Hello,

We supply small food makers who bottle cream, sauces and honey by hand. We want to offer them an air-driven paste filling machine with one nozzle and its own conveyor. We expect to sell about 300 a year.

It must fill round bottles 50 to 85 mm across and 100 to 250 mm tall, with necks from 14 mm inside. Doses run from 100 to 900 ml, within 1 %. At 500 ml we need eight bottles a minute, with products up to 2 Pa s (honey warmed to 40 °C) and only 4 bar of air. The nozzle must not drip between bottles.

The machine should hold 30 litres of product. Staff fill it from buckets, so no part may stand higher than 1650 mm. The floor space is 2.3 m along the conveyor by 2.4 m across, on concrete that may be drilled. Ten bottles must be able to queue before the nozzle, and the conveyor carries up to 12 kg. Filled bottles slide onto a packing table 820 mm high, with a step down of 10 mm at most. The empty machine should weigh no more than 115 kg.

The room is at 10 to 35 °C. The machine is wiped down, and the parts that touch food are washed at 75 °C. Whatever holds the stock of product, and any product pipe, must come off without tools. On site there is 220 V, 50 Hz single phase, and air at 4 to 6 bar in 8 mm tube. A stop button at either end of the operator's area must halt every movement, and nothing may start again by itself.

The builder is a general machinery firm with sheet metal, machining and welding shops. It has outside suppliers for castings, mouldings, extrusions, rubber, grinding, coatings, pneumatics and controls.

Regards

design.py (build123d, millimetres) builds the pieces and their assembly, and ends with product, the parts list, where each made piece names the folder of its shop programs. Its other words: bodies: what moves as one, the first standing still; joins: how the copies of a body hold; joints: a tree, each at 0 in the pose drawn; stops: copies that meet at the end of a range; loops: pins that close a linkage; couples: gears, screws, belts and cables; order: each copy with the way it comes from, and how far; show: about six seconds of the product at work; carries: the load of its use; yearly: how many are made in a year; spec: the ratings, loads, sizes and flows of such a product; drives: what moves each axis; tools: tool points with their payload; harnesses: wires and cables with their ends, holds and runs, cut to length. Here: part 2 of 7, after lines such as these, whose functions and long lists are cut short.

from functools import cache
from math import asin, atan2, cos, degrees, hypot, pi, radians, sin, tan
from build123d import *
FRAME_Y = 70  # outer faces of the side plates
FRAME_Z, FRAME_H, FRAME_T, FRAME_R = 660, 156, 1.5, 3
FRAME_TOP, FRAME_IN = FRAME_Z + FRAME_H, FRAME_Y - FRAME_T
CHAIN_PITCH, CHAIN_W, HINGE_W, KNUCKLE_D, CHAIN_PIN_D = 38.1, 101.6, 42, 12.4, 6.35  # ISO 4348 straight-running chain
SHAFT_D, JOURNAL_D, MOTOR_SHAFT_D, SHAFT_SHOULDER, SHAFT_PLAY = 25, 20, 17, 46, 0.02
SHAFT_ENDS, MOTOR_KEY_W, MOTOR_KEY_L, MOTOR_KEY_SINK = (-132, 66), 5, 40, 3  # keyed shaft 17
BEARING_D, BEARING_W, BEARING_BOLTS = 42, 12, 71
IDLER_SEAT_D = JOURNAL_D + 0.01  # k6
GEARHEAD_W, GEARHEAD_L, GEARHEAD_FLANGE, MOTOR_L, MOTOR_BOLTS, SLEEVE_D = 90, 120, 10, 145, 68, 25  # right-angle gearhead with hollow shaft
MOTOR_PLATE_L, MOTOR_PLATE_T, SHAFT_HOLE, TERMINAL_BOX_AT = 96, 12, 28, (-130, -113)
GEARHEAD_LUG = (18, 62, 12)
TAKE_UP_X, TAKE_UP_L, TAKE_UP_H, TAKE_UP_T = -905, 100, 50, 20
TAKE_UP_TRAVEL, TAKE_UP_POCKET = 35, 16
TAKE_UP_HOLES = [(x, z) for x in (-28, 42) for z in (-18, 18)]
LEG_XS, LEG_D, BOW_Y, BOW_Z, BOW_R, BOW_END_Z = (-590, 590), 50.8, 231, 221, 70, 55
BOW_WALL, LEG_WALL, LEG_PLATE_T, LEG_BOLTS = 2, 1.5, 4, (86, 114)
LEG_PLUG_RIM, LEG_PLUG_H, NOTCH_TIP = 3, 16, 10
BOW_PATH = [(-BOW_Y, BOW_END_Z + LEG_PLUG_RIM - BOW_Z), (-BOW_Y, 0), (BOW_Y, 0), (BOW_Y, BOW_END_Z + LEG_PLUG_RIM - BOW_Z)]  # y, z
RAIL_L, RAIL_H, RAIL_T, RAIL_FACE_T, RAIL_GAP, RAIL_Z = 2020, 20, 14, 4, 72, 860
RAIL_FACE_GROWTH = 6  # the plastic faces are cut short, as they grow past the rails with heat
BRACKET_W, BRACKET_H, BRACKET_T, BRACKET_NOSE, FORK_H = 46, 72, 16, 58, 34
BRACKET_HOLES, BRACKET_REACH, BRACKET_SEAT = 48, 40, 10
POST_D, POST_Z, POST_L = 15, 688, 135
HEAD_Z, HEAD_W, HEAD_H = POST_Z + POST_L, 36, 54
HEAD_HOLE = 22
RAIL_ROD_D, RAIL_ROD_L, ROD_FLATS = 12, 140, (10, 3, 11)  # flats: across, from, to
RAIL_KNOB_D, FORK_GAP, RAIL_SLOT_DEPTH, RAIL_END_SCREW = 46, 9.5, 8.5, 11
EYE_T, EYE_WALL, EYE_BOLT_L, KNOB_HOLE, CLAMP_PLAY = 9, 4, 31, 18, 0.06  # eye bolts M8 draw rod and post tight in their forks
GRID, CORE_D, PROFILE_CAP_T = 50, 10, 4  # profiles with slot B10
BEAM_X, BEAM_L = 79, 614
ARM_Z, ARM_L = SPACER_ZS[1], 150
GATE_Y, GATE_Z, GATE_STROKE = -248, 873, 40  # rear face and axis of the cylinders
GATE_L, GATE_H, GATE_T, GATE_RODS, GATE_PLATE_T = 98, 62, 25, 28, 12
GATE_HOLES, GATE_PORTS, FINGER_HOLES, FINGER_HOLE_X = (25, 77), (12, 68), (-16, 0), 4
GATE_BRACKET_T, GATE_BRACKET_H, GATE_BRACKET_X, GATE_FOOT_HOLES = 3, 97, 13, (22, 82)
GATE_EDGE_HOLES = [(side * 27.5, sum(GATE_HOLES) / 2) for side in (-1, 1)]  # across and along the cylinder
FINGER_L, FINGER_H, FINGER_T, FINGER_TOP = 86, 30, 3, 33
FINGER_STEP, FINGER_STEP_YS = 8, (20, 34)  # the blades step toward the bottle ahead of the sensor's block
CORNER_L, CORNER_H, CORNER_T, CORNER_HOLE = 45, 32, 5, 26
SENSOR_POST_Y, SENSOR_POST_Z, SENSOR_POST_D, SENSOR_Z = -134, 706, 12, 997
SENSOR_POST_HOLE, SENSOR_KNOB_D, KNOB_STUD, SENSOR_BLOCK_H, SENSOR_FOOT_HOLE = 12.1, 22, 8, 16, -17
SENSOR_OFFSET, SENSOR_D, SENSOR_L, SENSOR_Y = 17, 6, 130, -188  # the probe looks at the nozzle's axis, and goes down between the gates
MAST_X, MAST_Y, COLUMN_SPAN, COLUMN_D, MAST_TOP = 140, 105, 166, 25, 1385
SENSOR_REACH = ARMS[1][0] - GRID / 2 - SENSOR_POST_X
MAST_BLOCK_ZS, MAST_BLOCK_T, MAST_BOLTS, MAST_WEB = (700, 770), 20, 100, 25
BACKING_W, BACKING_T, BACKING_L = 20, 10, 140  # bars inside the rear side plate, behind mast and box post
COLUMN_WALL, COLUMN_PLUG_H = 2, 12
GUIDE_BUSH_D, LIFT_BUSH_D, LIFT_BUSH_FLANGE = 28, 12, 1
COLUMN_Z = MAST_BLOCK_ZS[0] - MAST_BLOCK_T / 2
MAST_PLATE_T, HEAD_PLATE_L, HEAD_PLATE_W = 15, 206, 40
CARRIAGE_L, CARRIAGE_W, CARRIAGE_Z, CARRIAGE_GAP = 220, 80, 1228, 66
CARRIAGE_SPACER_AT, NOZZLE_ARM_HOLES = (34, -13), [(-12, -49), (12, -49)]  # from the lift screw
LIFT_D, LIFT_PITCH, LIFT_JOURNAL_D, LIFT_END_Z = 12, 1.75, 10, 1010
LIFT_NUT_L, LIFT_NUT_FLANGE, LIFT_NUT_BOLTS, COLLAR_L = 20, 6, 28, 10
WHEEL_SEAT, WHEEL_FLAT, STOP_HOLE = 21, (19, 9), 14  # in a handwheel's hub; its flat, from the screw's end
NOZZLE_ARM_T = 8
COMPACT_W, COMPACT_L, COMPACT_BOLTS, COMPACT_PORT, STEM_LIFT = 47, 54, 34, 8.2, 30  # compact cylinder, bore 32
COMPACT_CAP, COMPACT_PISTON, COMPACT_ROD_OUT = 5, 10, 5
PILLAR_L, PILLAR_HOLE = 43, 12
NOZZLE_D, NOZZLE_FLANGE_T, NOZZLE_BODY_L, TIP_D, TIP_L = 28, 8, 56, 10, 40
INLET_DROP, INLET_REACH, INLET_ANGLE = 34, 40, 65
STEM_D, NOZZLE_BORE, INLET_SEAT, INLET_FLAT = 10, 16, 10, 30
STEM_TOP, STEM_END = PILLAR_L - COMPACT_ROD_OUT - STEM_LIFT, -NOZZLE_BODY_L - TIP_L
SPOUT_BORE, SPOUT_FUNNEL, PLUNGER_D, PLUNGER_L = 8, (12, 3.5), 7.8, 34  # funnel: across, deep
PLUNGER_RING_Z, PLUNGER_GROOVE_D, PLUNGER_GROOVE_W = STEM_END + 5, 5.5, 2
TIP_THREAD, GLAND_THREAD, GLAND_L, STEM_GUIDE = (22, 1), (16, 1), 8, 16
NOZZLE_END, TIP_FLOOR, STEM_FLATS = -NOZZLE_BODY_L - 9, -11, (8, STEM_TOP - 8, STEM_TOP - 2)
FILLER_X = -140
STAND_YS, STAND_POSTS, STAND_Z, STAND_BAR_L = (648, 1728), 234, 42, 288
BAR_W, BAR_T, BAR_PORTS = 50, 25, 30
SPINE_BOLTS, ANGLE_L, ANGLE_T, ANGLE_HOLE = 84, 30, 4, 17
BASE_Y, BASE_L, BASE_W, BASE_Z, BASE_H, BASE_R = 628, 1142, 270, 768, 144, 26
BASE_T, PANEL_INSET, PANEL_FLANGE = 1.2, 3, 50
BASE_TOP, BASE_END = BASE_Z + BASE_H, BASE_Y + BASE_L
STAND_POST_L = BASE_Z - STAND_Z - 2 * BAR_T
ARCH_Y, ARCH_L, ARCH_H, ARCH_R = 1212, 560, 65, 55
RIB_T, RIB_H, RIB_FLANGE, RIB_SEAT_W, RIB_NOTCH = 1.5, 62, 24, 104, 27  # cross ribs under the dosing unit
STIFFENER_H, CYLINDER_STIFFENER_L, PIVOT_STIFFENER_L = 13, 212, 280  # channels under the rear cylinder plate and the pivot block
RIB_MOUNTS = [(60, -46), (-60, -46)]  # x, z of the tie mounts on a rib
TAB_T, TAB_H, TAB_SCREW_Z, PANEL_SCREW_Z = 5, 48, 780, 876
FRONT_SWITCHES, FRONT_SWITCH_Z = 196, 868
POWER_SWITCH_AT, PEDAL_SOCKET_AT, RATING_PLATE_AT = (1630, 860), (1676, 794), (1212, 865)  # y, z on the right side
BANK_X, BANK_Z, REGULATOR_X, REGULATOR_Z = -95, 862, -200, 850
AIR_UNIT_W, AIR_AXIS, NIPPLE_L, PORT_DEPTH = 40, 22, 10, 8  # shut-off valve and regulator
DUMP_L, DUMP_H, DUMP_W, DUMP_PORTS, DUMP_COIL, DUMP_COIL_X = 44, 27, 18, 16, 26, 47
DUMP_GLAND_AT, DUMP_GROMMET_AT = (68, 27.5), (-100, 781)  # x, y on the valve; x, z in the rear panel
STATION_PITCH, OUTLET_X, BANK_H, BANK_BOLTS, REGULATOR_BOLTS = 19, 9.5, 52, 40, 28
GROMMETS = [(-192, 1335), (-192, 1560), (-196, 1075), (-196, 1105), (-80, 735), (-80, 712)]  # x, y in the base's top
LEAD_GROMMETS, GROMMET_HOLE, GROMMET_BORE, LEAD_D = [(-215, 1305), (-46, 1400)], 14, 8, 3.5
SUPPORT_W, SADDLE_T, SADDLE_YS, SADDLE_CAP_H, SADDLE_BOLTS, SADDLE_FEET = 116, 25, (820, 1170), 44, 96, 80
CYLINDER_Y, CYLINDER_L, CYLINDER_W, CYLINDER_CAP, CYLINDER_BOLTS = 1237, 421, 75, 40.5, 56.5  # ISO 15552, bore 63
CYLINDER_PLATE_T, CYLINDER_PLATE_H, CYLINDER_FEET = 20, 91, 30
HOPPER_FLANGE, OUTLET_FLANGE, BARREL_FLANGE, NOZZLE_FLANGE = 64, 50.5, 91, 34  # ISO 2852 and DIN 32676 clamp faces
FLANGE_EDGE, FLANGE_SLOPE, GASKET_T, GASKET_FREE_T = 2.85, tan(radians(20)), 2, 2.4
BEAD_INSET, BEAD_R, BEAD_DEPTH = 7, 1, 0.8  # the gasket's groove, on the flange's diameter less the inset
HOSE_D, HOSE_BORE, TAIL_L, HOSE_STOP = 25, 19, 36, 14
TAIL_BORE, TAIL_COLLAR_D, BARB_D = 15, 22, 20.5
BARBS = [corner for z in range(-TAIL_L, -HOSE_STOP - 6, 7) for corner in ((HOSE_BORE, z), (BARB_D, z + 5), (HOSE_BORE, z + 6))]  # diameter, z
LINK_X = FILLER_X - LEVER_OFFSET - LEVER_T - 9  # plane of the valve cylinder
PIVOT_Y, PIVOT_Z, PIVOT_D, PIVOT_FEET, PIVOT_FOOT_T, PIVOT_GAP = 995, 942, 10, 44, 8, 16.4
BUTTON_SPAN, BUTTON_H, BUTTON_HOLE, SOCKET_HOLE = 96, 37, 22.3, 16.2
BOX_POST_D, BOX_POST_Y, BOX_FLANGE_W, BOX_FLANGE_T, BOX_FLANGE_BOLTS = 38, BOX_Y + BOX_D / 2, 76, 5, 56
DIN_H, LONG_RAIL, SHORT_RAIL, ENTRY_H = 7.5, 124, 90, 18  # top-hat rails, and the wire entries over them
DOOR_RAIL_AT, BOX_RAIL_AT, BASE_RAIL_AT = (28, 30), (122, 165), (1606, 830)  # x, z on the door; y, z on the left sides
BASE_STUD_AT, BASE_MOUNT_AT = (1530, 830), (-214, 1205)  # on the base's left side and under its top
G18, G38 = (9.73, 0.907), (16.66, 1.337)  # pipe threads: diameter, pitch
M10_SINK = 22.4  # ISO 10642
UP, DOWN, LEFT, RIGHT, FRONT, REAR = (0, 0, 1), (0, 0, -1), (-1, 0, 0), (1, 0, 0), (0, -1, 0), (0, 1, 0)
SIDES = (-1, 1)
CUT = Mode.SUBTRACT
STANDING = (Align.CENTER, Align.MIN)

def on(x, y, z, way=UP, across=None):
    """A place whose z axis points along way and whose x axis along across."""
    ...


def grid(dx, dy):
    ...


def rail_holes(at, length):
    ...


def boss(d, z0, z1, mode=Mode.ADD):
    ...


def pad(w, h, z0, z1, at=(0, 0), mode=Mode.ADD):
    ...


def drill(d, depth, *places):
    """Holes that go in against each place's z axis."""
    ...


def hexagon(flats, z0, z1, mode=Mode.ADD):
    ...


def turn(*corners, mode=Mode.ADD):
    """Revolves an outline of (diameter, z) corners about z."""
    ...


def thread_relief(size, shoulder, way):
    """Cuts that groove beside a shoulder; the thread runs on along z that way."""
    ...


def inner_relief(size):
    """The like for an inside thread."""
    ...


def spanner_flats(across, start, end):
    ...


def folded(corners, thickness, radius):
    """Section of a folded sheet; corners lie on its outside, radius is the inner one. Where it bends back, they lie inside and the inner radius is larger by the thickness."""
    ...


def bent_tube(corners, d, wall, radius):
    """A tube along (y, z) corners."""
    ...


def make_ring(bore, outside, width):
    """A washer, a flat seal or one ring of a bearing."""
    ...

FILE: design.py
def make_idler_axle():
    end, shoulder, seat = FRAME_Y + TAKE_UP_POCKET - 0.5, HINGE_W / 2 - BEARING_W, HINGE_W / 2 + 1
    half = [(24, shoulder), (IDLER_SEAT_D, shoulder), (IDLER_SEAT_D, seat), (JOURNAL_D - 0.1, seat + 1), (JOURNAL_D - 0.1, end - 1), (JOURNAL_D - 2, end), (3, end), (0, end - 2.6)]  # shaft seat 6004, centre hole
    with BuildPart() as axle:
        turn(*half, *[(d, -z) for d, z in reversed(half)])
    return axle.part


@cache
def make_take_up_block():
    """It lies on the side plate at z = 0; the jack screw comes from +x."""
    with BuildPart() as block:
        with BuildSketch() as outline:
            Rectangle(TAKE_UP_L, TAKE_UP_H)
            fillet(outline.vertices().group_by(Axis.X)[0], 20)
            fillet(outline.vertices().group_by(Axis.X)[-1], 3)
        extrude(amount=TAKE_UP_T)
        chamfer(block.edges().group_by(Axis.Z)[-1], 1)
        with BuildSketch():
            SlotCenterToCenter(TAKE_UP_TRAVEL, JOURNAL_D)
        extrude(amount=TAKE_UP_POCKET, mode=CUT)
        with Locations(*[(x, y, TAKE_UP_T) for x, y in TAKE_UP_HOLES]):
            CounterBoreHole(2.75, 4.75, 5)
        drill(8, 30, on(TAKE_UP_L / 2, 0, TAKE_UP_T / 2, RIGHT))
    return block.part


@cache
def make_bearing_housing():
    with BuildPart() as housing:
        with BuildSketch():
            SlotCenterToCenter(BEARING_BOLTS, 20)
            Ellipse(38, 27.5)
        extrude(amount=8)
        boss(50, 8, 16)
        boss(28, 0, 16, CUT)
        drill(10.2, 8, *[(k * BEARING_BOLTS / 2, 0, 8) for k in SIDES])  # sold with holes of 10, which the fitter opens for M10
    return housing.part


@cache
def make_bearing_insert():
    with BuildPart() as insert:
        turn((JOURNAL_D, 2), (27.9, 2), (27.9, FRAME_IN - SHAFT_SHOULDER), (JOURNAL_D, FRAME_IN - SHAFT_SHOULDER))
        drill(5, 6, on(0, -14, 19, FRONT))
    return insert.part


def make_motor_plate():
    """It lies on the side plate at z = 0, under the rear bearing's screws; the gearhead is screwed to it from outside."""
    with BuildPart() as plate:
        with BuildSketch():
            RectangleRounded(MOTOR_PLATE_L, GEARHEAD_W, 6)
            Circle(SHAFT_HOLE / 2, mode=CUT)
            with Locations(*grid(MOTOR_BOLTS, MOTOR_BOLTS)):
                Circle(3, mode=CUT)
        extrude(amount=MOTOR_PLATE_T)
        with Locations(*[(k * BEARING_BOLTS / 2, 0, MOTOR_PLATE_T) for k in SIDES]):
            CounterSinkHole(5.25, M10_SINK / 2, counter_sink_angle=90)
    return plate.part


def make_gearmotor():
    """The gearhead's flange lies on z = 0, its hollow shaft along -z; the motor points to -x."""
    half = GEARHEAD_W / 2
    with BuildPart() as motor:
        with BuildSketch():
            with Locations((half - GEARHEAD_L / 2, 0)):
                RectangleRounded(GEARHEAD_L, GEARHEAD_W, 6)
        extrude(amount=-GEARHEAD_W)
        with BuildSketch(Plane.XY.offset(-GEARHEAD_FLANGE)):  # room for the screws
            with Locations(*grid(MOTOR_BOLTS, MOTOR_BOLTS + 20)):
                SlotCenterToCenter(20, 14, rotation=90)
        extrude(amount=-GEARHEAD_W, mode=CUT)
        with BuildSketch(Plane.XY.offset(-GEARHEAD_W)) as lug:  # spare mounting lug, which stands out past the gearhead's end
            with Locations((half + GEARHEAD_LUG[0] / 2, 0)):
                Rectangle(*GEARHEAD_LUG[:2])
            chamfer(lug.vertices().group_by(Axis.X)[-1], 6)
            with Locations(*[(half + GEARHEAD_LUG[0] / 2, k * 12) for k in SIDES]):
                Circle(2.5, mode=CUT)
        extrude(amount=GEARHEAD_LUG[2])
        with Locations(on(half - GEARHEAD_L, 0, -half, RIGHT, UP)):
            turn((0, 6), (86, 6), (86, 45 - MOTOR_L), (0, 45 - MOTOR_L))
            with PolarLocations(43, 16, -135, 288):
                pad(10, 8, 45 - MOTOR_L, -18, mode=CUT)  # between the cooling fins
            boss(GEARHEAD_W, -MOTOR_L, 45 - MOTOR_L)  # fan cover
            with PolarLocations(27, 12):
                pad(24, 5, -MOTOR_L, 4 - MOTOR_L, mode=CUT)  # air inlets
        pad(60, 50, TERMINAL_BOX_AT[1], -half, (TERMINAL_BOX_AT[0], 0))  # terminal box
        drill(SLEEVE_D + 0.1, GEARHEAD_W, (0, 0))
        drill(6.6, GEARHEAD_FLANGE, *grid(MOTOR_BOLTS, MOTOR_BOLTS))
    return motor.part


def make_gearmotor_shaft():
    with BuildPart() as sleeve:
        turn((MOTOR_SHAFT_D + 2, 0), (SLEEVE_D, 0), (SLEEVE_D, -GEARHEAD_W), (MOTOR_SHAFT_D, -GEARHEAD_W), (MOTOR_SHAFT_D, -1))
        pad(MOTOR_KEY_W, 4.6, -GEARHEAD_W, 0, (0, MOTOR_SHAFT_D / 2), CUT)  # keyed hub 17
    return sleeve.part


@cache
def make_leg_bow():
    return bent_tube(BOW_PATH, LEG_D, BOW_WALL, BOW_R)


@cache
def make_leg_post():
    """Origin on the bow's axis."""
    with BuildPart() as post:
        with BuildSketch(Plane.XY.offset(NOTCH_TIP)):
            Circle(LEG_D / 2)
            Circle(LEG_D / 2 - LEG_WALL, mode=CUT)
        extrude(amount=FRAME_Z - LEG_PLATE_T - BOW_Z - NOTCH_TIP)
        Cylinder(LEG_D / 2, 2 * LEG_D, rotation=(90, 0, 0), mode=CUT)  # notched to the bow
    return post.part


@cache
def make_leg_plate():
    with BuildPart() as plate:
        with BuildSketch():
            RectangleRounded(LEG_BOLTS[0] + 22, LEG_BOLTS[1] + 20, 6)
            with Locations(*grid(*LEG_BOLTS)):
                Circle(3.3, mode=CUT)
            Circle(15, mode=CUT)  # vents the post
        extrude(amount=LEG_PLATE_T)
    return plate.part


@cache
def make_leg_plug():
    inside = LEG_D - 2 * BOW_WALL - 0.4
    with BuildPart() as plug:
        turn((16, 0), (LEG_D - 2, 0), (LEG_D, 1), (LEG_D, LEG_PLUG_RIM), (inside, LEG_PLUG_RIM), (inside, 6), (26, 6), (26, LEG_PLUG_H), (16, LEG_PLUG_H))  # M16 for the foot
    return plug.part


# ================================================================ guide rails
RAIL_DOVETAIL = [(RAIL_T, -4), (RAIL_T, 4), (RAIL_T - 3, 6), (RAIL_T - 3, -6)]


@cache
def make_rail():
    """Its slotted back lies on y = 0, the bottles run at +y."""
    with BuildPart() as rail:
        with BuildSketch(Plane.YZ):
            with Locations((RAIL_T / 2, 0)):
                RectangleRounded(RAIL_T, RAIL_H, 1.5)
            Polygon((0, -3.2), (2, -3.2), (2, -7), (RAIL_SLOT_DEPTH, -7), (RAIL_SLOT_DEPTH, 7), (2, 7), (2, 3.2), (0, 3.2), align=None, mode=CUT)
            Polygon(*RAIL_DOVETAIL, align=None, mode=CUT)
        extrude(amount=RAIL_L / 2, both=True)
    return rail.part


@cache
def make_rail_face():
    with BuildPart() as face:
        with BuildSketch(Plane.YZ) as section:
            with Locations((RAIL_T + RAIL_FACE_T / 2, 0)):
                Rectangle(RAIL_FACE_T, RAIL_H)
            fillet(section.vertices().group_by(Axis.X)[-1], 2)
            Polygon(*RAIL_DOVETAIL, align=None)
        extrude(amount=(RAIL_L - RAIL_FACE_GROWTH) / 2, both=True)
    return face.part


@cache
def make_rail_end():
    with BuildPart() as end:
        pad(RAIL_H, RAIL_T + RAIL_FACE_T, 0, 4, (0, (RAIL_T + RAIL_FACE_T) / 2))
        pad(14.08, 6.5, -30, 0, (0, 5.25))
        pad(6.4, 2, -30, 0, (0, 1))
        drill(4, RAIL_SLOT_DEPTH, on(0, 0, -RAIL_END_SCREW, FRONT))
    return end.part


@cache
def make_rail_nut():
    with BuildPart() as nut:
        pad(16, 13, -7, -2)
        boss(6, -7, -2, CUT)
    return nut.part


@cache
def make_rail_rod():
    with BuildPart() as rod:
        turn((0, -7.5), (4.6, -7.5), (6, -6.8), (6, 0), (RAIL_ROD_D, 0), (RAIL_ROD_D, RAIL_ROD_L - 1), (RAIL_ROD_D - 2, RAIL_ROD_L), (0, RAIL_ROD_L))
        spanner_flats(*ROD_FLATS)
    return rod.part


@cache
def make_rail_post():
    with BuildPart() as post:
        turn((0, 0), (POST_D - 2, 0), (POST_D, 1), (POST_D, POST_L), (10, POST_L), (10, POST_L + 19), (8, POST_L + 20), (0, POST_L + 20))
        thread_relief(10, POST_L, 1)
        drill(4, POST_D, on(POST_D / 2, 0, 8, RIGHT))  # for a tommy bar
    return post.part


@cache
def make_rail_bracket():
    """It lies on z = 0; the post runs along y through both cheeks of the fork."""
    with BuildPart() as bracket:
        with BuildSketch():
            RectangleRounded(BRACKET_W, BRACKET_H, 3)
        extrude(amount=BRACKET_T)
        with BuildSketch(Plane.XZ) as cheek:
            Trapezoid(BRACKET_W - 6, BRACKET_NOSE, 85, align=STANDING)
            fillet(cheek.vertices().group_by(Axis.Y)[-1], 5)
        extrude(amount=FORK_H / 2, both=True)
        pad(BRACKET_W, FORK_GAP, BRACKET_REACH - POST_D, BRACKET_NOSE, mode=CUT)
        drill(POST_D + CLAMP_PLAY, FORK_H, on(0, FORK_H / 2, BRACKET_REACH, REAR))
        with Locations(*[(0, k * BRACKET_HOLES / 2) for k in SIDES]):
            boss(6.6, 0, BRACKET_T, CUT)
            boss(11, BRACKET_SEAT, BRACKET_T, CUT)
    return bracket.part


@cache
def make_rail_head():
    """It is screwed onto the post; the rod runs along y through both cheeks of the fork."""
    rod = RAIL_Z - HEAD_Z
    with BuildPart() as head:
        with BuildSketch(Plane.XZ):
            Trapezoid(HEAD_W, HEAD_H, 88, align=STANDING)
        extrude(amount=HEAD_W / 2, both=True)
        fillet(head.edges().group_by(Axis.Z)[1], 8)
        fillet(head.edges().group_by(Axis.Z)[-1], 3)
        pad(HEAD_W, FORK_GAP, rod - RAIL_ROD_D / 2 - EYE_WALL - 1, HEAD_H, mode=CUT)
        drill(RAIL_ROD_D + CLAMP_PLAY, HEAD_W, on(0, HEAD_W / 2, rod, REAR))
        drill(10, HEAD_HOLE, on(0, 0, 0, DOWN))
    return head.part


# ================================================================ gates and bottle sensor
def slotted_profile(cells, length):
    """An aluminium profile of one or two cells along y, with slots B10; it runs from z = 0."""
    middles = [(k - (cells - 1) / 2) * GRID for k in range(cells)]
    half = [(5.1, 0), (5.1, -6), (10, -6), (10, -9), (6, -13)]
    slots = [Pos(0, y) * Rot(0, 0, a) for y in middles for a in (90, 270)] + [Pos(0, middles[-1]), Pos(0, middles[0]) * Rot(0, 0, 180)]
    with BuildPart() as profile:
        with BuildSketch():
            RectangleRounded(GRID, cells * GRID, 3)
            with Locations(*[place * Pos(0, GRID / 2) for place in slots]):
                Polygon(*half, *[(-x, y) for x, y in reversed(half)], align=None, mode=CUT)
            with Locations(*[(0, y) for y in middles]):
                Circle(CORE_D / 2, mode=CUT)
            with Locations(*grid(GRID - 15, cells * GRID - 15)):
                RectangleRounded(11, 11, 1.5, mode=CUT)
            with Locations(*[(0, y) for y in middles]), PolarLocations(16, 4, 45):
                SlotOverall(14, 4.5, mode=CUT)
            if cells == 2:
                RectangleRounded(GRID - 4, 26, 2, mode=CUT)
                RectangleRounded(20, 34, 2, mode=CUT)
        extrude(amount=length)
    return profile.part


def make_gate_beam():
    return slotted_profile(2, BEAM_L)


@cache
def make_gate_arm():
    return slotted_profile(1, ARM_L)


@cache
def make_profile_cap(cells):
    with BuildPart() as cap:
        with BuildSketch():
            RectangleRounded(GRID, cells * GRID, 3)
        extrude(amount=PROFILE_CAP_T)
        with GridLocations(0, GRID, 1, cells):
            boss(CORE_D + 0.09, -10, 0)
        if cells == 1:
            drill(4, 0.5, *[(k * 17, k * 17, PROFILE_CAP_T) for k in SIDES])  # ejector marks
    return cap.part


@cache
def make_corner_bracket():
    """Its legs lie along +x and +y."""
    with BuildPart() as bracket:
        with BuildSketch():
            Polygon((0, 0), (CORNER_L, 0), (CORNER_L, CORNER_T), (CORNER_T, CORNER_L), (0, CORNER_L), align=None)
        extrude(amount=CORNER_H / 2, both=True)
        pad(CORNER_L, CORNER_L, 3 - CORNER_H / 2, CORNER_H / 2 - 3, (CORNER_T + CORNER_L / 2,) * 2, CUT)
        drill(6.6, CORNER_T, on(CORNER_HOLE, CORNER_T, 0, REAR), on(CORNER_T, CORNER_HOLE, 0, RIGHT))
    return bracket.part


def gate_bracket(side):
    """Origin over the arm's slot, at the cylinder's rear end; the foot points to that side."""
    back = -side * GATE_BRACKET_X
    with BuildPart() as bracket:
        with BuildSketch(Plane.XZ):
            add(folded([(side * 14, 0), (back, 0), (back, GATE_BRACKET_H)], GATE_BRACKET_T, GATE_BRACKET_T + 1))
        extrude(amount=-GATE_L)
        drill(6.6, GATE_BRACKET_T, *[(0, y, GATE_BRACKET_T) for y in GATE_FOOT_HOLES])
        with BuildSketch(Plane.YZ.offset(back)):
            with Locations(*[(y, 50) for y in GATE_HOLES]):
                SlotCenterToCenter(56, 5.5, rotation=90)
            with Locations((GATE_EDGE_HOLES[0][1], 55)):
                SlotCenterToCenter(70, 4.5, rotation=90)
        extrude(amount=side * GATE_BRACKET_T, mode=CUT)
    return bracket.part


def make_entry_gate_bracket():
    return gate_bracket(-1)


def make_exit_gate_bracket():
    return gate_bracket(1)


@cache
def make_gate_cylinder():
    """Twin-rod cylinder: the rear face lies on z = 0, the ports face -y."""
    with BuildPart() as body:
        with BuildSketch():
            RectangleRounded(GATE_T, GATE_H, 2)
        extrude(amount=GATE_L)
        with GridLocations(0, GATE_RODS, 1, 2):
            boss(21, 0, 3, CUT)
            boss(20, 10, 22.2 + GATE_STROKE, CUT)
            boss(10.1, 20, GATE_L, CUT)
        drill(5, GATE_T, *[on(GATE_T / 2, 0, z, RIGHT) for z in GATE_HOLES])
        drill(4, GATE_T, *[on(GATE_T / 2, y, z, RIGHT) for y, z in GATE_EDGE_HOLES])
        with GridLocations(GATE_T, 0, 2, 1):
            pad(6, 5.4, 0, GATE_L, mode=CUT)  # sensor grooves
        drill(5, 5, *[on(0, -GATE_H / 2, z, FRONT) for z in GATE_PORTS])
    return body.part


GATE_NOSE = GATE_L + 2 + GATE_PLATE_T


@cache
def make_gate_rods():
    with BuildPart() as rods:
        pad(GATE_T - 1, GATE_H - 1, GATE_L + 2, GATE_NOSE)
        with GridLocations(0, GATE_RODS, 1, 2):
            boss(10, 20, GATE_L + 2)
            boss(19.9, 10.1, 22.1)
        drill(4, 10, *[(side * FINGER_HOLE_X, -z, GATE_NOSE) for side in SIDES for z in FINGER_HOLES])
    return rods.part


def gate_finger(side):
    """Origin in the middle of the rods' plate; the blade lies on that side along x and points to +y, over the rail."""
    with BuildPart() as finger:
        with BuildSketch(Plane.XY.offset(FINGER_TOP)):
            add(folded([(-side * 12, 0), (side * 12, 0), (side * 12, FINGER_STEP_YS[0]), (side * (12 + FINGER_STEP), FINGER_STEP_YS[1]), (side * (12 + FINGER_STEP), FINGER_L)], FINGER_T, FINGER_T))
        extrude(amount=-FINGER_TOP - 25)
        with BuildSketch(Plane.XY.offset(FINGER_TOP - FINGER_H)):
            with Locations((side * (12 + FINGER_STEP / 2), 0)):
                Rectangle(4 * FINGER_T + 2 + FINGER_STEP, FINGER_L, align=STANDING)
        extrude(amount=-GATE_H, mode=CUT)
        fillet(finger.edges().filter_by(Axis.X).group_by(Axis.Y)[-1], 3)
        drill(4.5, FINGER_T, *[on(-side * FINGER_HOLE_X, FINGER_T, z, REAR) for z in FINGER_HOLES])
    return finger.part


def make_entry_gate_finger():
    return gate_finger(1)


def make_exit_gate_finger():
    return gate_finger(-1)


def make_sensor_post():
    top = SENSOR_Z + 8 - SENSOR_POST_Z
    with BuildPart() as post:
        turn((0, 0), (SENSOR_POST_D - 2, 0), (SENSOR_POST_D, 1), (SENSOR_POST_D, top - 1), (SENSOR_POST_D - 2, top), (0, top))
    return post.part


def make_sensor_foot():
    """Origin on the post's axis; its +x end lies on the gate arm."""
    nose = SENSOR_POST_D / 2 + 10
    with BuildPart() as foot:
        with BuildSketch():
            with Locations(((SENSOR_REACH - nose) / 2, SENSOR_FOOT_HOLE / 2)):
                Rectangle(SENSOR_REACH + nose, 40)
            Circle(SENSOR_POST_HOLE / 2, mode=CUT)
        extrude(amount=10, both=True)
        drill(6, nose, on(-nose, 0, 0, LEFT))
        with Locations(on(-nose, SENSOR_FOOT_HOLE, 0, LEFT)):
            CounterBoreHole(3.3, 5.5, 6)
    return foot.part


SENSOR_KNOBS = [on(0, -SENSOR_POST_D / 2 - KNOB_STUD, 0, FRONT), on(SENSOR_OFFSET + SENSOR_D / 2 + KNOB_STUD, 0, 0, RIGHT)]


def make_sensor_block():
    """Origin on the post's axis."""
    with BuildPart() as block:
        with BuildSketch():
            with Locations((SENSOR_OFFSET / 2, 0)):
                Rectangle(SENSOR_OFFSET + 20, 26)
            Circle(SENSOR_POST_HOLE / 2, mode=CUT)
        extrude(amount=SENSOR_BLOCK_H / 2, both=True)
        drill(SENSOR_D + 0.1, 26, on(SENSOR_OFFSET, 13, 0, REAR))
        drill(5, KNOB_STUD + 2, *SENSOR_KNOBS)
    return block.part


def make_bottle_sensor():
    with BuildPart() as sensor:
        turn((0, 0), (SENSOR_D, 0), (SENSOR_D, SENSOR_L), (4, SENSOR_L), (4, SENSOR_L - 0.5), (0, SENSOR_L - 0.5))
    return sensor.part


# ================================================================ mast
COLUMNS = [(side * COLUMN_SPAN / 2, 0) for side in SIDES]


@cache
def make_mast_block():
    """Origin midway between the columns."""
    reach = MAST_Y - FRAME_Y
    with BuildPart() as block:
        with BuildSketch():
            with Locations((0, -reach)):
                Rectangle(HEAD_PLATE_L, reach + 23, align=STANDING)
            with Locations((0, MAST_WEB - reach)):
                RectangleRounded(COLUMN_SPAN - 42, 2 * reach, 10, align=STANDING, mode=CUT)
            with Locations(*COLUMNS):
                Circle(COLUMN_D / 2 + 0.05, mode=CUT)
        extrude(amount=MAST_BLOCK_T / 2, both=True)
        drill(8, MAST_WEB, *[on(k * MAST_BOLTS / 2, -reach, 0, FRONT) for k in SIDES])
        drill(8, 23, *[on(x, 23, 0, REAR) for x, _ in COLUMNS])
    return block.part


def backing_bar(d, span):
    """It runs along y and leads a bracket's moment to the side plate's folded edges."""
    with BuildPart() as bar:
        with BuildSketch():
            Rectangle(BACKING_W, BACKING_L)
            with GridLocations(0, span, 1, 2):
                Circle(d / 2, mode=CUT)
        extrude(amount=BACKING_T)
    return bar.part


@cache
def make_mast_backing_bar():
    return backing_bar(9, MAST_BLOCK_ZS[1] - MAST_BLOCK_ZS[0])


@cache
def make_post_backing_bar():  # tapped M6
    return backing_bar(6, BOX_FLANGE_BOLTS)


@cache
def make_column():
    with BuildPart() as column:
        with BuildSketch():
            Circle(COLUMN_D / 2)
            Circle(COLUMN_D / 2 - COLUMN_WALL, mode=CUT)
        extrude(amount=MAST_TOP - COLUMN_PLUG_H - COLUMN_Z)
    return column.part


@cache
def make_column_plug():
    with BuildPart() as plug:
        boss(COLUMN_D, -COLUMN_PLUG_H, 0)
        boss(COLUMN_D - 2 * COLUMN_WALL - 0.3, -COLUMN_PLUG_H - 5, 0)
        Hole(4)
    return plug.part


@cache
def make_column_cap():
    with BuildPart() as cap:
        boss(COLUMN_D, -3, 0)
        boss(COLUMN_D - 2 * COLUMN_WALL + 0.09, 0, 10)
    return cap.part


def make_head_plate():
    with BuildPart() as plate:
        with BuildSketch():
            RectangleRounded(HEAD_PLATE_L, HEAD_PLATE_W, 3)
            Circle(LIFT_BUSH_D / 2, mode=CUT)
        extrude(amount=MAST_PLATE_T)
        with Locations(*[(x, y, MAST_PLATE_T) for x, y in COLUMNS]):
            CounterBoreHole(4.5, 7, 8)
    return plate.part


def make_lift_bush():
    """The flange lies on z = 0 and carries the handwheel's hub."""
    bore, seat = LIFT_JOURNAL_D + 0.06, LIFT_BUSH_D + 0.06
    with BuildPart() as bush:
        turn((bore, LIFT_BUSH_FLANGE), (18, LIFT_BUSH_FLANGE), (18, 0), (seat, 0), (seat, -14), (bore, -14))
    return bush.part


def carriage_plate():
    """Origin on the lift screw's axis."""
    with BuildPart() as plate:
        with BuildSketch():
            with Locations((0, (HEAD_PLATE_W - CARRIAGE_W) / 2)):
                RectangleRounded(CARRIAGE_L, CARRIAGE_W, 4)
            with Locations(*COLUMNS):
                Circle(GUIDE_BUSH_D / 2, mode=CUT)
            with Locations((0, 0), CARRIAGE_SPACER_AT):
                Circle(6.5, mode=CUT)
        extrude(amount=MAST_PLATE_T)
    return plate.part


def make_upper_carriage_plate():
    with BuildPart() as plate:
        add(carriage_plate())
        drill(19, 11, (*CARRIAGE_SPACER_AT, MAST_PLATE_T))
    return plate.part


def make_lower_carriage_plate():
    with BuildPart() as plate:
        add(carriage_plate())
        drill(19, 11, on(*CARRIAGE_SPACER_AT, 0, DOWN))
        drill(6, MAST_PLATE_T, *[(x, y, MAST_PLATE_T) for x, y in NOZZLE_ARM_HOLES])
        drill(4, MAST_PLATE_T, *[(0, k * LIFT_NUT_BOLTS / 2, MAST_PLATE_T) for k in SIDES])
    return plate.part


def make_carriage_spacer():
    with BuildPart() as spacer:
        add(slotted_profile(1, CARRIAGE_GAP))
        drill(12, 26, (0, 0, CARRIAGE_GAP), on(0, 0, 0, DOWN))
    return spacer.part


LIFT_THREAD_L = MAST_TOP - COLLAR_L - 0.2 - LIFT_END_Z
LIFT_WHEEL_Z = MAST_TOP + MAST_PLATE_T + LIFT_BUSH_FLANGE
LIFT_L = LIFT_WHEEL_Z + WHEEL_SEAT - LIFT_END_Z


def wheel_flat(d, length):
    """For a handwheel's set screw, 1 deep toward -x."""
    pad(2, d, *[length - z for z in WHEEL_FLAT], (-d / 2, 0), CUT)


def make_lift_screw():
    with BuildPart() as screw:
        turn((0, 0), (LIFT_D - 2, 0), (LIFT_D, 1), (LIFT_D, LIFT_THREAD_L), (LIFT_JOURNAL_D, LIFT_THREAD_L), (LIFT_JOURNAL_D, LIFT_L - 1), (LIFT_JOURNAL_D - 2, LIFT_L), (0, LIFT_L))
        drill(5, STOP_HOLE, on(0, 0, 0, DOWN))
        wheel_flat(LIFT_JOURNAL_D, LIFT_L)
    return screw.part


def make_lift_nut():
    with BuildPart() as nut:
        turn((LIFT_D, 0), (38, 0), (38, -LIFT_NUT_FLANGE), (20, -LIFT_NUT_FLANGE), (20, -LIFT_NUT_L), (LIFT_D, -LIFT_NUT_L))
        drill(4.5, LIFT_NUT_FLANGE, *[(0, k * LIFT_NUT_BOLTS / 2, 0) for k in SIDES])
    return nut.part


def make_nozzle_arm():
    """Origin on the nozzle's axis."""
    with BuildPart() as arm:
        with BuildSketch():
            with Locations((0, -24)):
                RectangleRounded(48, 89, 4, align=STANDING)
            with Locations(*[(x, MAST_Y + y) for x, y in NOZZLE_ARM_HOLES]):
                Circle(3.3, mode=CUT)
        extrude(amount=NOZZLE_ARM_T)
        with Locations(*[(x, y, NOZZLE_ARM_T) for x, y in grid(COMPACT_BOLTS, COMPACT_BOLTS)]):
            CounterSinkHole(2.75, 5.6, counter_sink_angle=90)
    return arm.part


# ================================================================ sanitary joints
def gasket_bead(flange, z, mode):
    with Locations((0, 0, z)):
        Torus((flange - BEAD_INSET) / 2, BEAD_R, mode=mode)


def ferrule(flange, neck, bore, length):
    """A clamp ferrule: its face lies on z = 0, its neck points to -z."""
    with BuildPart() as piece:
        turn((bore, 0), (flange, 0), (flange, -FLANGE_EDGE), (neck, -FLANGE_EDGE - FLANGE_SLOPE * (flange - neck) / 2), (neck, -length), (bore, -length))
        gasket_bead(flange, BEAD_R - BEAD_DEPTH, CUT)
    return piece.part


@cache
def make_gasket(flange, bore):
    with BuildPart() as gasket:
        Cylinder(flange / 2, GASKET_FREE_T)
        Hole(bore / 2)
        for side in SIDES:
            gasket_bead(flange, side * (GASKET_T / 2 + BEAD_DEPTH - BEAD_R), Mode.ADD)
    return gasket.part


def closed_clamp(flange):
    """A hinged clamp about z; the hinge lies at -x, the eye bolt and wing nut at +x."""
    edge, rim = GASKET_T / 2 + FLANGE_EDGE, flange / 2 + 5
    half = [(flange + 2, edge - FLANGE_SLOPE), (flange - 8, edge + 4 * FLANGE_SLOPE), (flange - 8, 8), (flange + 4, 8), (2 * rim, 5)]
    with BuildPart() as clamp:
        turn(*half, *[(d, -z) for d, z in reversed(half)])
        with BuildSketch():
            with Locations((-rim - 3, 0)):
                SlotOverall(24, 11, rotation=90)
            with Locations((rim + 6, 0)):
                RectangleRounded(18, 18, 3)
        extrude(amount=6, both=True)
        with Locations(on(rim + 8, 0, 0, REAR)):
            boss(12, 9, 30)
        with BuildSketch():
            with Locations(*[Pos(rim + 8 + side * 7, 31) * Rot(0, 0, side * 50) for side in SIDES]):
                SlotOverall(22, 11)
        extrude(amount=2, both=True)
    return clamp.part


def make_clamp(flange):
    with BuildPart() as half:
        add(closed_clamp(flange))
        split(bisect_by=Plane.XZ, keep=Keep.BOTTOM)
    return half.part


def make_clamp_jaw(flange):
    with BuildPart() as half:
        add(closed_clamp(flange))
        split(bisect_by=Plane.XZ, keep=Keep.TOP)
    return half.part


def hose_tail(flange):
    with BuildPart() as tail:
        add(ferrule(flange, TAIL_COLLAR_D, TAIL_BORE, HOSE_STOP))
        turn((TAIL_BORE, -TAIL_L), *BARBS, (HOSE_BORE, -HOSE_STOP), (TAIL_BORE, -HOSE_STOP))
    return tail.part


@cache
def make_hose_sleeve():
    """As crimped over the hose and the tail's collar; origin on the tail's face."""
    with BuildPart() as sleeve:
        turn((TAIL_COLLAR_D, 3 - HOSE_STOP), (HOSE_D, 3 - HOSE_STOP), (HOSE_D + 2, 2 - HOSE_STOP), (HOSE_D + 2, -TAIL_L), (HOSE_D, -TAIL_L), (HOSE_D, -HOSE_STOP), (TAIL_COLLAR_D, -HOSE_STOP))
    return sleeve.part


def make_outlet_tail():
    return hose_tail(OUTLET_FLANGE)


def make_nozzle_tail():
    return hose_tail(NOZZLE_FLANGE)


# ================================================================ nozzle
def make_nozzle_cylinder():
    """The rear face lies on z = 0, the rod comes out at +z, the ports face +x."""
    with BuildPart() as body:
        with BuildSketch():
            RectangleRounded(COMPACT_W, COMPACT_W, 5)
            with Locations(*[Rot(0, 0, a) * Pos(COMPACT_W / 2, y) for a in (90, 180, 270) for y in (-6, 6)]):
                Rectangle(7, 4.5, mode=CUT)  # sensor grooves
        extrude(amount=COMPACT_L)
        boss(32, COMPACT_CAP - 0.1, COMPACT_CAP + COMPACT_PISTON + STEM_LIFT + 0.1, CUT)
        boss(12.1, 20, COMPACT_L, CUT)
        drill(5.2, COMPACT_L, *[(x, y, COMPACT_L) for x, y in grid(COMPACT_BOLTS, COMPACT_BOLTS)])
        drill(G18[0], 6, *[on(COMPACT_W / 2, 0, z, RIGHT) for z in (COMPACT_PORT, COMPACT_L - COMPACT_PORT)])
    return body.part


def make_nozzle_cylinder_rod():
    """Origin on the rod's shoulder."""
    back = COMPACT_CAP - COMPACT_L - COMPACT_ROD_OUT
    with BuildPart() as rod:
        turn((0, back), (31.9, back), (31.9, back + COMPACT_PISTON), (12, back + COMPACT_PISTON), (12, 0), (8, 0), (8, -14), (0, -14))
    return rod.part


@cache
def make_nozzle_pillar():
    with BuildPart() as pillar:
        turn((0, -7), (4, -7), (5, -6.5), (5, 0), (9, 0), (9, PILLAR_L), (0, PILLAR_L))
        thread_relief(5, 0, -1)
        drill(5, PILLAR_HOLE, (0, 0, PILLAR_L))
    return pillar.part


def make_nozzle_body():
    """The inlet points to +x."""
    spigot, gland = TIP_THREAD[0], GLAND_THREAD[0]
    groove, width = inner_relief(GLAND_THREAD)
    with BuildPart() as body:
        turn((0, 0), (58, 0), (58, -NOZZLE_FLANGE_T), (NOZZLE_D, -NOZZLE_FLANGE_T), (NOZZLE_D, -NOZZLE_BODY_L), (spigot, -NOZZLE_BODY_L), (spigot, NOZZLE_END + 0.7), (spigot - 1.4, NOZZLE_END), (0, NOZZLE_END))
        thread_relief(TIP_THREAD, -NOZZLE_BODY_L, -1)
        for d, z0, z1 in ((gland, 0, -GLAND_L), (groove, width - GLAND_L, -GLAND_L), (13.3, 0, -GLAND_L - 2.6), (STEM_D + 0.2, 0, -STEM_GUIDE), (NOZZLE_BORE, -STEM_GUIDE, NOZZLE_END)):
            boss(d, z0, z1, CUT)
        drill(5, NOZZLE_FLANGE_T, *[Rot(0, 0, -INLET_ANGLE) * Pos(x, y) for x, y in grid(COMPACT_BOLTS, COMPACT_BOLTS)])
        with Locations(on(0, 0, -INLET_DROP, RIGHT)):
            boss(INLET_FLAT, INLET_SEAT, NOZZLE_D, CUT)  # the ferrule stands on this flat, and its 2 mm wall is welded through
            boss(TAIL_BORE, 0, INLET_SEAT, CUT)
    return body.part


def make_nozzle_ferrule():
    return ferrule(NOZZLE_FLANGE, HOSE_BORE, TAIL_BORE, INLET_REACH - GASKET_T / 2 - INLET_SEAT)


def make_nozzle_tip():
    thread, (groove, width) = TIP_THREAD[0], inner_relief(TIP_THREAD)
    with BuildPart() as tip:
        turn((thread, 0), (NOZZLE_D, 0), (NOZZLE_D, -14), (NOZZLE_D - 2, -15), (TIP_D, -15), (TIP_D, -TIP_L), (SPOUT_BORE, -TIP_L),
             (SPOUT_BORE, TIP_FLOOR - SPOUT_FUNNEL[1]), (SPOUT_FUNNEL[0], TIP_FLOOR), (thread, TIP_FLOOR))
        boss(groove, TIP_FLOOR, TIP_FLOOR + width, CUT)
    return tip.part


def make_nozzle_stem():
    """Its plunger wipes the spout out and ends at the mouth. The ring seals anywhere in the spout's bore, so no length has to be set."""
    neck = STEM_END + PLUNGER_L
    with BuildPart() as stem:
        turn((0, STEM_END), (PLUNGER_D - 1, STEM_END), (PLUNGER_D, STEM_END + 0.5), (PLUNGER_D, neck), (STEM_D, neck + 2), (STEM_D, STEM_TOP), (8, STEM_TOP), (8, STEM_TOP + 10), (6, STEM_TOP + 11), (0, STEM_TOP + 11))
        with Locations((0, 0, PLUNGER_RING_Z - PLUNGER_GROOVE_W / 2)):
            add(make_ring(PLUNGER_GROOVE_D, STEM_D, PLUNGER_GROOVE_W), mode=CUT)
        thread_relief(8, STEM_TOP, 1)
        spanner_flats(*STEM_FLATS)
    return stem.part


def make_stem_gland():
    with BuildPart() as gland:
        boss(GLAND_THREAD[0], -GLAND_L, 0)
        thread_relief(GLAND_THREAD, 0, -1)
        hexagon(19, 0, 5)
        Hole(STEM_D / 2 + 0.05)
    return gland.part

# ================================================================ stand
def stand_profile(length):
    """A hollow aluminium section with two screw ports; it runs from z = 0, its width along y."""
    with BuildPart() as profile:
        with BuildSketch():
            RectangleRounded(BAR_T, BAR_W, 1.5)
            Rectangle(BAR_T - 3, BAR_W - 3, mode=CUT)
            with GridLocations(0, BAR_PORTS, 1, 2):
                Rectangle(BAR_T - 2, 1.5)
                Circle(5)
                Circle(2.5, mode=CUT)
        extrude(amount=length)
    return profile.part


@cache
def make_stand_post():
    with BuildPart() as post:
        add(stand_profile(STAND_POST_L))
        drill(6, 22, *[(0, k * BAR_PORTS / 2, z) for k in SIDES for z in (22, STAND_POST_L)])
    return post.part


def make_stand_spine():
    length = STAND_YS[1] - STAND_YS[0] - BAR_W
    with BuildPart() as spine:
        add(stand_profile(length))
        drill(6.6, BAR_W, *[on(0, BAR_W / 2, z, REAR) for z in (ANGLE_HOLE, length - ANGLE_HOLE)])
    return spine.part


def stand_bar(length):
    """The posts meet its face z = 0."""
    with BuildPart() as bar:
        with BuildSketch():
            Rectangle(length, BAR_W)
        extrude(amount=BAR_T)
        with Locations(*[(x, y, BAR_T) for x, y in grid(STAND_POSTS, BAR_PORTS)]):
            CounterBoreHole(3.3, 5.5, 7)
    return bar.part


@cache
def make_foot_bar():
    with BuildPart() as bar:
        add(stand_bar(STAND_BAR_L))
        drill(12, BAR_T, *[(k * STAND_POSTS / 2, 0, BAR_T) for k in SIDES])
        drill(6.6, BAR_W, *[on(k * SPINE_BOLTS / 2, BAR_W / 2, BAR_T / 2, REAR) for k in SIDES])
    return bar.part


@cache
def make_top_bar():
    with BuildPart() as bar:
        add(stand_bar(BASE_W))
        drill(6, 18, *[on(k * BASE_W / 2, 0, BAR_T / 2, (k, 0, 0)) for k in SIDES])
    return bar.part


@cache
def make_spine_angle():
    """The leg along +x lies on the foot bar."""
    with BuildPart() as angle:
        with BuildSketch():
            Polygon((0, 0), (ANGLE_L, 0), (ANGLE_L, ANGLE_T), (ANGLE_T, ANGLE_T), (ANGLE_T, ANGLE_L), (0, ANGLE_L), align=None)
        extrude(amount=10, both=True)
        drill(6.6, ANGLE_T, on((SPINE_BOLTS - BAR_W) / 2, ANGLE_T, 0, REAR))
        drill(6.6, ANGLE_T, on(ANGLE_T, ANGLE_HOLE, 0, RIGHT))
    return angle.part


@cache
def make_base_tab():
    with BuildPart() as tab:
        with BuildSketch():
            RectangleRounded(BAR_W - 10, TAB_H, 3, align=STANDING)
            with Locations((0, BAR_T / 2)):
                Circle(3.3, mode=CUT)
            with Locations((0, BAR_T + TAB_SCREW_Z - BASE_Z)):
                Circle(2.75, mode=CUT)
        extrude(amount=TAB_T)
    return tab.part


# ================================================================ filler base
def make_filler_base():
    """Origin in the middle of the lower front edge."""
    half = BASE_W / 2
    with BuildPart() as base:
        with BuildSketch(Plane.XZ):
            RectangleRounded(BASE_W, 2 * BASE_H, BASE_R + BASE_T)
            RectangleRounded(BASE_W - 2 * BASE_T, 2 * (BASE_H - BASE_T), BASE_R, mode=CUT)
            Rectangle(2 * BASE_W, 2 * BASE_H, align=STANDING, mode=Mode.INTERSECT)
        extrude(amount=-BASE_L)
        with BuildSketch(Plane.YZ):
            with Locations((ARCH_Y - BASE_Y, 0)):
                RectangleRounded(ARCH_L, 2 * ARCH_H, ARCH_R)
            with Locations(*[(y - BASE_Y, z - BASE_Z) for y in STAND_YS for z in (TAB_SCREW_Z, PANEL_SCREW_Z)]):
                Circle(2.75)
        extrude(amount=half, both=True, mode=CUT)
        for d, (y, z) in ((BUTTON_HOLE, POWER_SWITCH_AT), (SOCKET_HOLE, PEDAL_SOCKET_AT)):
            drill(d, BASE_T, on(half, y - BASE_Y, z - BASE_Z, RIGHT))
        drill(4.5, BASE_T, *[on(-half, y - BASE_Y, z - BASE_Z, LEFT) for y, z in rail_holes(BASE_RAIL_AT, SHORT_RAIL)])
        for d, places in ((9, SUPPORT_HOLES), (6.6, PIVOT_HOLES), (GROMMET_HOLE, GROMMETS + LEAD_GROMMETS), (4.5, [BASE_MOUNT_AT])):
            drill(d, BASE_T, *[(x - FILLER_X, y - BASE_Y, BASE_H) for x, y in places])
    return base.part


CYLINDER_PLATE_YS = (CYLINDER_Y - CYLINDER_PLATE_T / 2, CYLINDER_Y + CYLINDER_L + CYLINDER_PLATE_T / 2)
SUPPORT_HOLES = [(FILLER_X + k * span / 2, y) for span, ys in ((SADDLE_FEET, SADDLE_YS), (CYLINDER_FEET, CYLINDER_PLATE_YS)) for y in ys for k in SIDES]
PIVOT_HOLES = [(LINK_X, PIVOT_Y + k * PIVOT_FEET / 2) for k in SIDES]
PANEL_YS = (BASE_Y + PANEL_INSET, BASE_END - PANEL_INSET)
FRONT_SWITCH_HOLES = [(FILLER_X + k * FRONT_SWITCHES / 2, FRONT_SWITCH_Z) for k in SIDES]
BANK_HOLES = [(BANK_X, BANK_Z + k * BANK_BOLTS / 2) for k in SIDES]
REGULATOR_HOLES = [(REGULATOR_X + k * REGULATOR_BOLTS / 2, REGULATOR_Z) for k in SIDES]


@cache
def make_base_rib():
    """It carries a support's screws out to the base's sides; origin between them, under the top. Tubes pass over its shoulders."""
    half, web = BASE_W / 2 - BASE_T, RIB_FLANGE / 2
    with BuildPart() as rib:
        for wall, mode in ((0, Mode.ADD), (RIB_T, CUT)):
            with BuildPart(mode=mode) as block:
                pad(2 * (half - wall), RIB_FLANGE - wall, -RIB_H, -wall, (0, -wall / 2))
                fillet(block.faces().sort_by(Axis.Y)[-1].edges().sort_by(Axis.Z)[1:], 2 * RIB_T - wall)
        with BuildSketch(Plane.XZ):
            with GridLocations(BASE_W, 0, 2, 1):
                RectangleRounded(BASE_W - RIB_SEAT_W, 2 * RIB_NOTCH, 6)
        extrude(amount=web, both=True, mode=CUT)
        drill(9, RIB_T, *[(k * span / 2, 0) for span in (SADDLE_FEET, CYLINDER_FEET) for k in SIDES])
        drill(4.5, RIB_T, *[on(x, web, z, REAR) for x, z in RIB_MOUNTS])
    return rib.part


def stiffener(length, d, span):
    """A channel along x, spot-welded under the base's top; origin between its two screws."""
    half = RIB_FLANGE / 2
    with BuildPart() as channel:
        with BuildSketch(Plane.YZ):
            add(folded([(-half, -STIFFENER_H), (-half, 0), (half, 0), (half, -STIFFENER_H)], RIB_T, RIB_T))
        extrude(amount=length / 2, both=True)
        drill(d, RIB_T, *[(k * span / 2, 0) for k in SIDES])
    return channel.part


def make_cylinder_stiffener():
    return stiffener(CYLINDER_STIFFENER_L, 9, CYLINDER_FEET)


def make_pivot_stiffener():
    return stiffener(PIVOT_STIFFENER_L, 6.6, PIVOT_FEET)


def end_panel(inward, screw_y, holes):
    """Its outer face lies on y = 0, its two flanges point inward along y."""
    half, flange_h = BASE_W / 2 - BASE_T, BASE_H - BASE_R - 2
    with BuildPart() as panel:
        with BuildSketch():
            add(folded([(-half, inward * PANEL_FLANGE), (-half, 0), (half, 0), (half, inward * PANEL_FLANGE)], BASE_T, BASE_T))
        extrude(amount=BASE_H)
        with BuildSketch(Plane.XZ) as outline:
            Rectangle(2 * half - 6, BASE_H - BASE_T - 0.5, align=STANDING)
            fillet(outline.vertices().group_by(Axis.Y)[-1], BASE_R - 1)
            Rectangle(BASE_W, flange_h, align=STANDING)
        extrude(amount=PANEL_FLANGE, both=True, mode=Mode.INTERSECT)
        drill(5.5, 2 * half, *[on(half, screw_y, z - BASE_Z, RIGHT) for z in (TAB_SCREW_Z, PANEL_SCREW_Z)])
        for d, places in holes:
            drill(d, BASE_T, *[on(x - FILLER_X, 0, z - BASE_Z, (0, -inward, 0)) for x, z in places])
    return panel.part


def make_front_panel():
    return end_panel(1, STAND_YS[0] - PANEL_YS[0], [(BUTTON_HOLE, FRONT_SWITCH_HOLES)])


def make_rear_panel():
    return end_panel(-1, STAND_YS[1] - PANEL_YS[1], [(5.5, BANK_HOLES + REGULATOR_HOLES), (GROMMET_HOLE, [DUMP_GROMMET_AT])])


def make_rating_plate():
    with BuildPart() as plate:
        with BuildSketch():
            RectangleRounded(106, 48, 3)
        extrude(amount=0.5)
    return plate.part


@cache
def make_grommet(bore):
    with BuildPart() as grommet:
        turn((bore, 1.5), (17, 1.5), (17, 0), (GROMMET_HOLE, 0), (GROMMET_HOLE, -BASE_T), (16, -BASE_T), (15, -BASE_T - 1.5), (bore, -BASE_T - 1.5))
    return grommet.part


AIR_PORTS = [on(side * AIR_UNIT_W / 2, 0, 0, (side, 0, 0), DOWN) for side in SIDES]


def make_filter_regulator():
    """Air flows along the x axis; the back lies at -y, the gauge faces +y."""
    with BuildPart() as unit:
        with BuildSketch():
            RectangleRounded(AIR_UNIT_W, 2 * AIR_AXIS, 2)
        extrude(amount=18, both=True)
        turn((0, 18), (32, 18), (32, 24), (26, 24), (26, 28), (30, 28), (29, 49), (24, 52), (0, 52))  # knob
        turn((0, -18), (34, -18), (34, -68), (28, -77), (10, -81), (10, -92), (0, -92))  # bowl and drain
        with Locations(on(0, AIR_AXIS, 0, REAR)):
            turn((0, 0), (12, 0), (12, 6), (40, 6), (40, 24), (36, 24), (36, 22), (0, 22))  # gauge
        drill(G18[0], PORT_DEPTH, *AIR_PORTS)
        drill(5, 12, *[on(k * REGULATOR_BOLTS / 2, -AIR_AXIS, 0, FRONT) for k in SIDES])
    return unit.part


@cache
def make_nipple():
    with BuildPart() as nipple:
        hexagon(14, 0, NIPPLE_L)
        boss(G18[0], -6, NIPPLE_L + 6)
        Hole(3)
    return nipple.part


def padlock_tab(z):
    with BuildSketch(Plane.XY.offset(z)) as tab:
        SlotCenterPoint((-14, 0), (0, 0), 14)
        with Locations((-28, 0)):
            Circle(3.5, mode=CUT)
    extrude(tab.sketch, 3)


def make_shut_off_valve():
    """Air flows along the x axis; shut, it vents the machine, and the knob's eye lies over its own."""
    with BuildPart() as eye:
        padlock_tab(15)
    with BuildPart() as valve:
        with BuildSketch():
            RectangleRounded(AIR_UNIT_W, 32, 2)
        extrude(amount=18, both=True)
        add(eye.part, rotation=(0, 0, -90))
        turn((0, -18), (14, -18), (14, -22), (9, -32), (0, -32))  # silencer
        drill(G18[0], PORT_DEPTH, *AIR_PORTS)
        boss(12.1, 8, 18, CUT)
    return valve.part


def make_shut_off_knob():
    with BuildPart() as knob:
        turn((0, 8), (12, 8), (12, 18.5), (30, 18.5), (29, 28), (0, 28))
        padlock_tab(18.5)
        with BuildSketch(Plane.XY.offset(28)):
            SlotOverall(28, 9)
        extrude(amount=14)
    return knob.part


DUMP_INLET, DUMP_EXHAUST = [on(k * DUMP_PORTS / 2, -DUMP_H / 2, 0, FRONT) for k in SIDES]
DUMP_OUTLET, DUMP_GLAND = on(0, DUMP_H / 2, 0, REAR, LEFT), on(*DUMP_GLAND_AT, 0, RIGHT)


def make_dump_valve():
    """A 3/2 solenoid valve; the spool runs along the x axis, the coil and its plug lie at +x."""
    with BuildPart() as valve:
        Box(DUMP_L, DUMP_H, DUMP_W)
        with Locations((3.5, 0)):
            Box(DUMP_L + 17, DUMP_H - 2, DUMP_W - 1)  # cover and pilot
        with Locations((DUMP_COIL_X, 0)):
            Box(DUMP_COIL, DUMP_COIL, DUMP_W)
            pad(DUMP_COIL - 1, DUMP_COIL, -8, 8, (0, DUMP_COIL))
        with Locations(DUMP_GLAND):
            boss(13, -12, 0)
        drill(G18[0], PORT_DEPTH, DUMP_INLET, DUMP_EXHAUST, DUMP_OUTLET)
    return valve.part
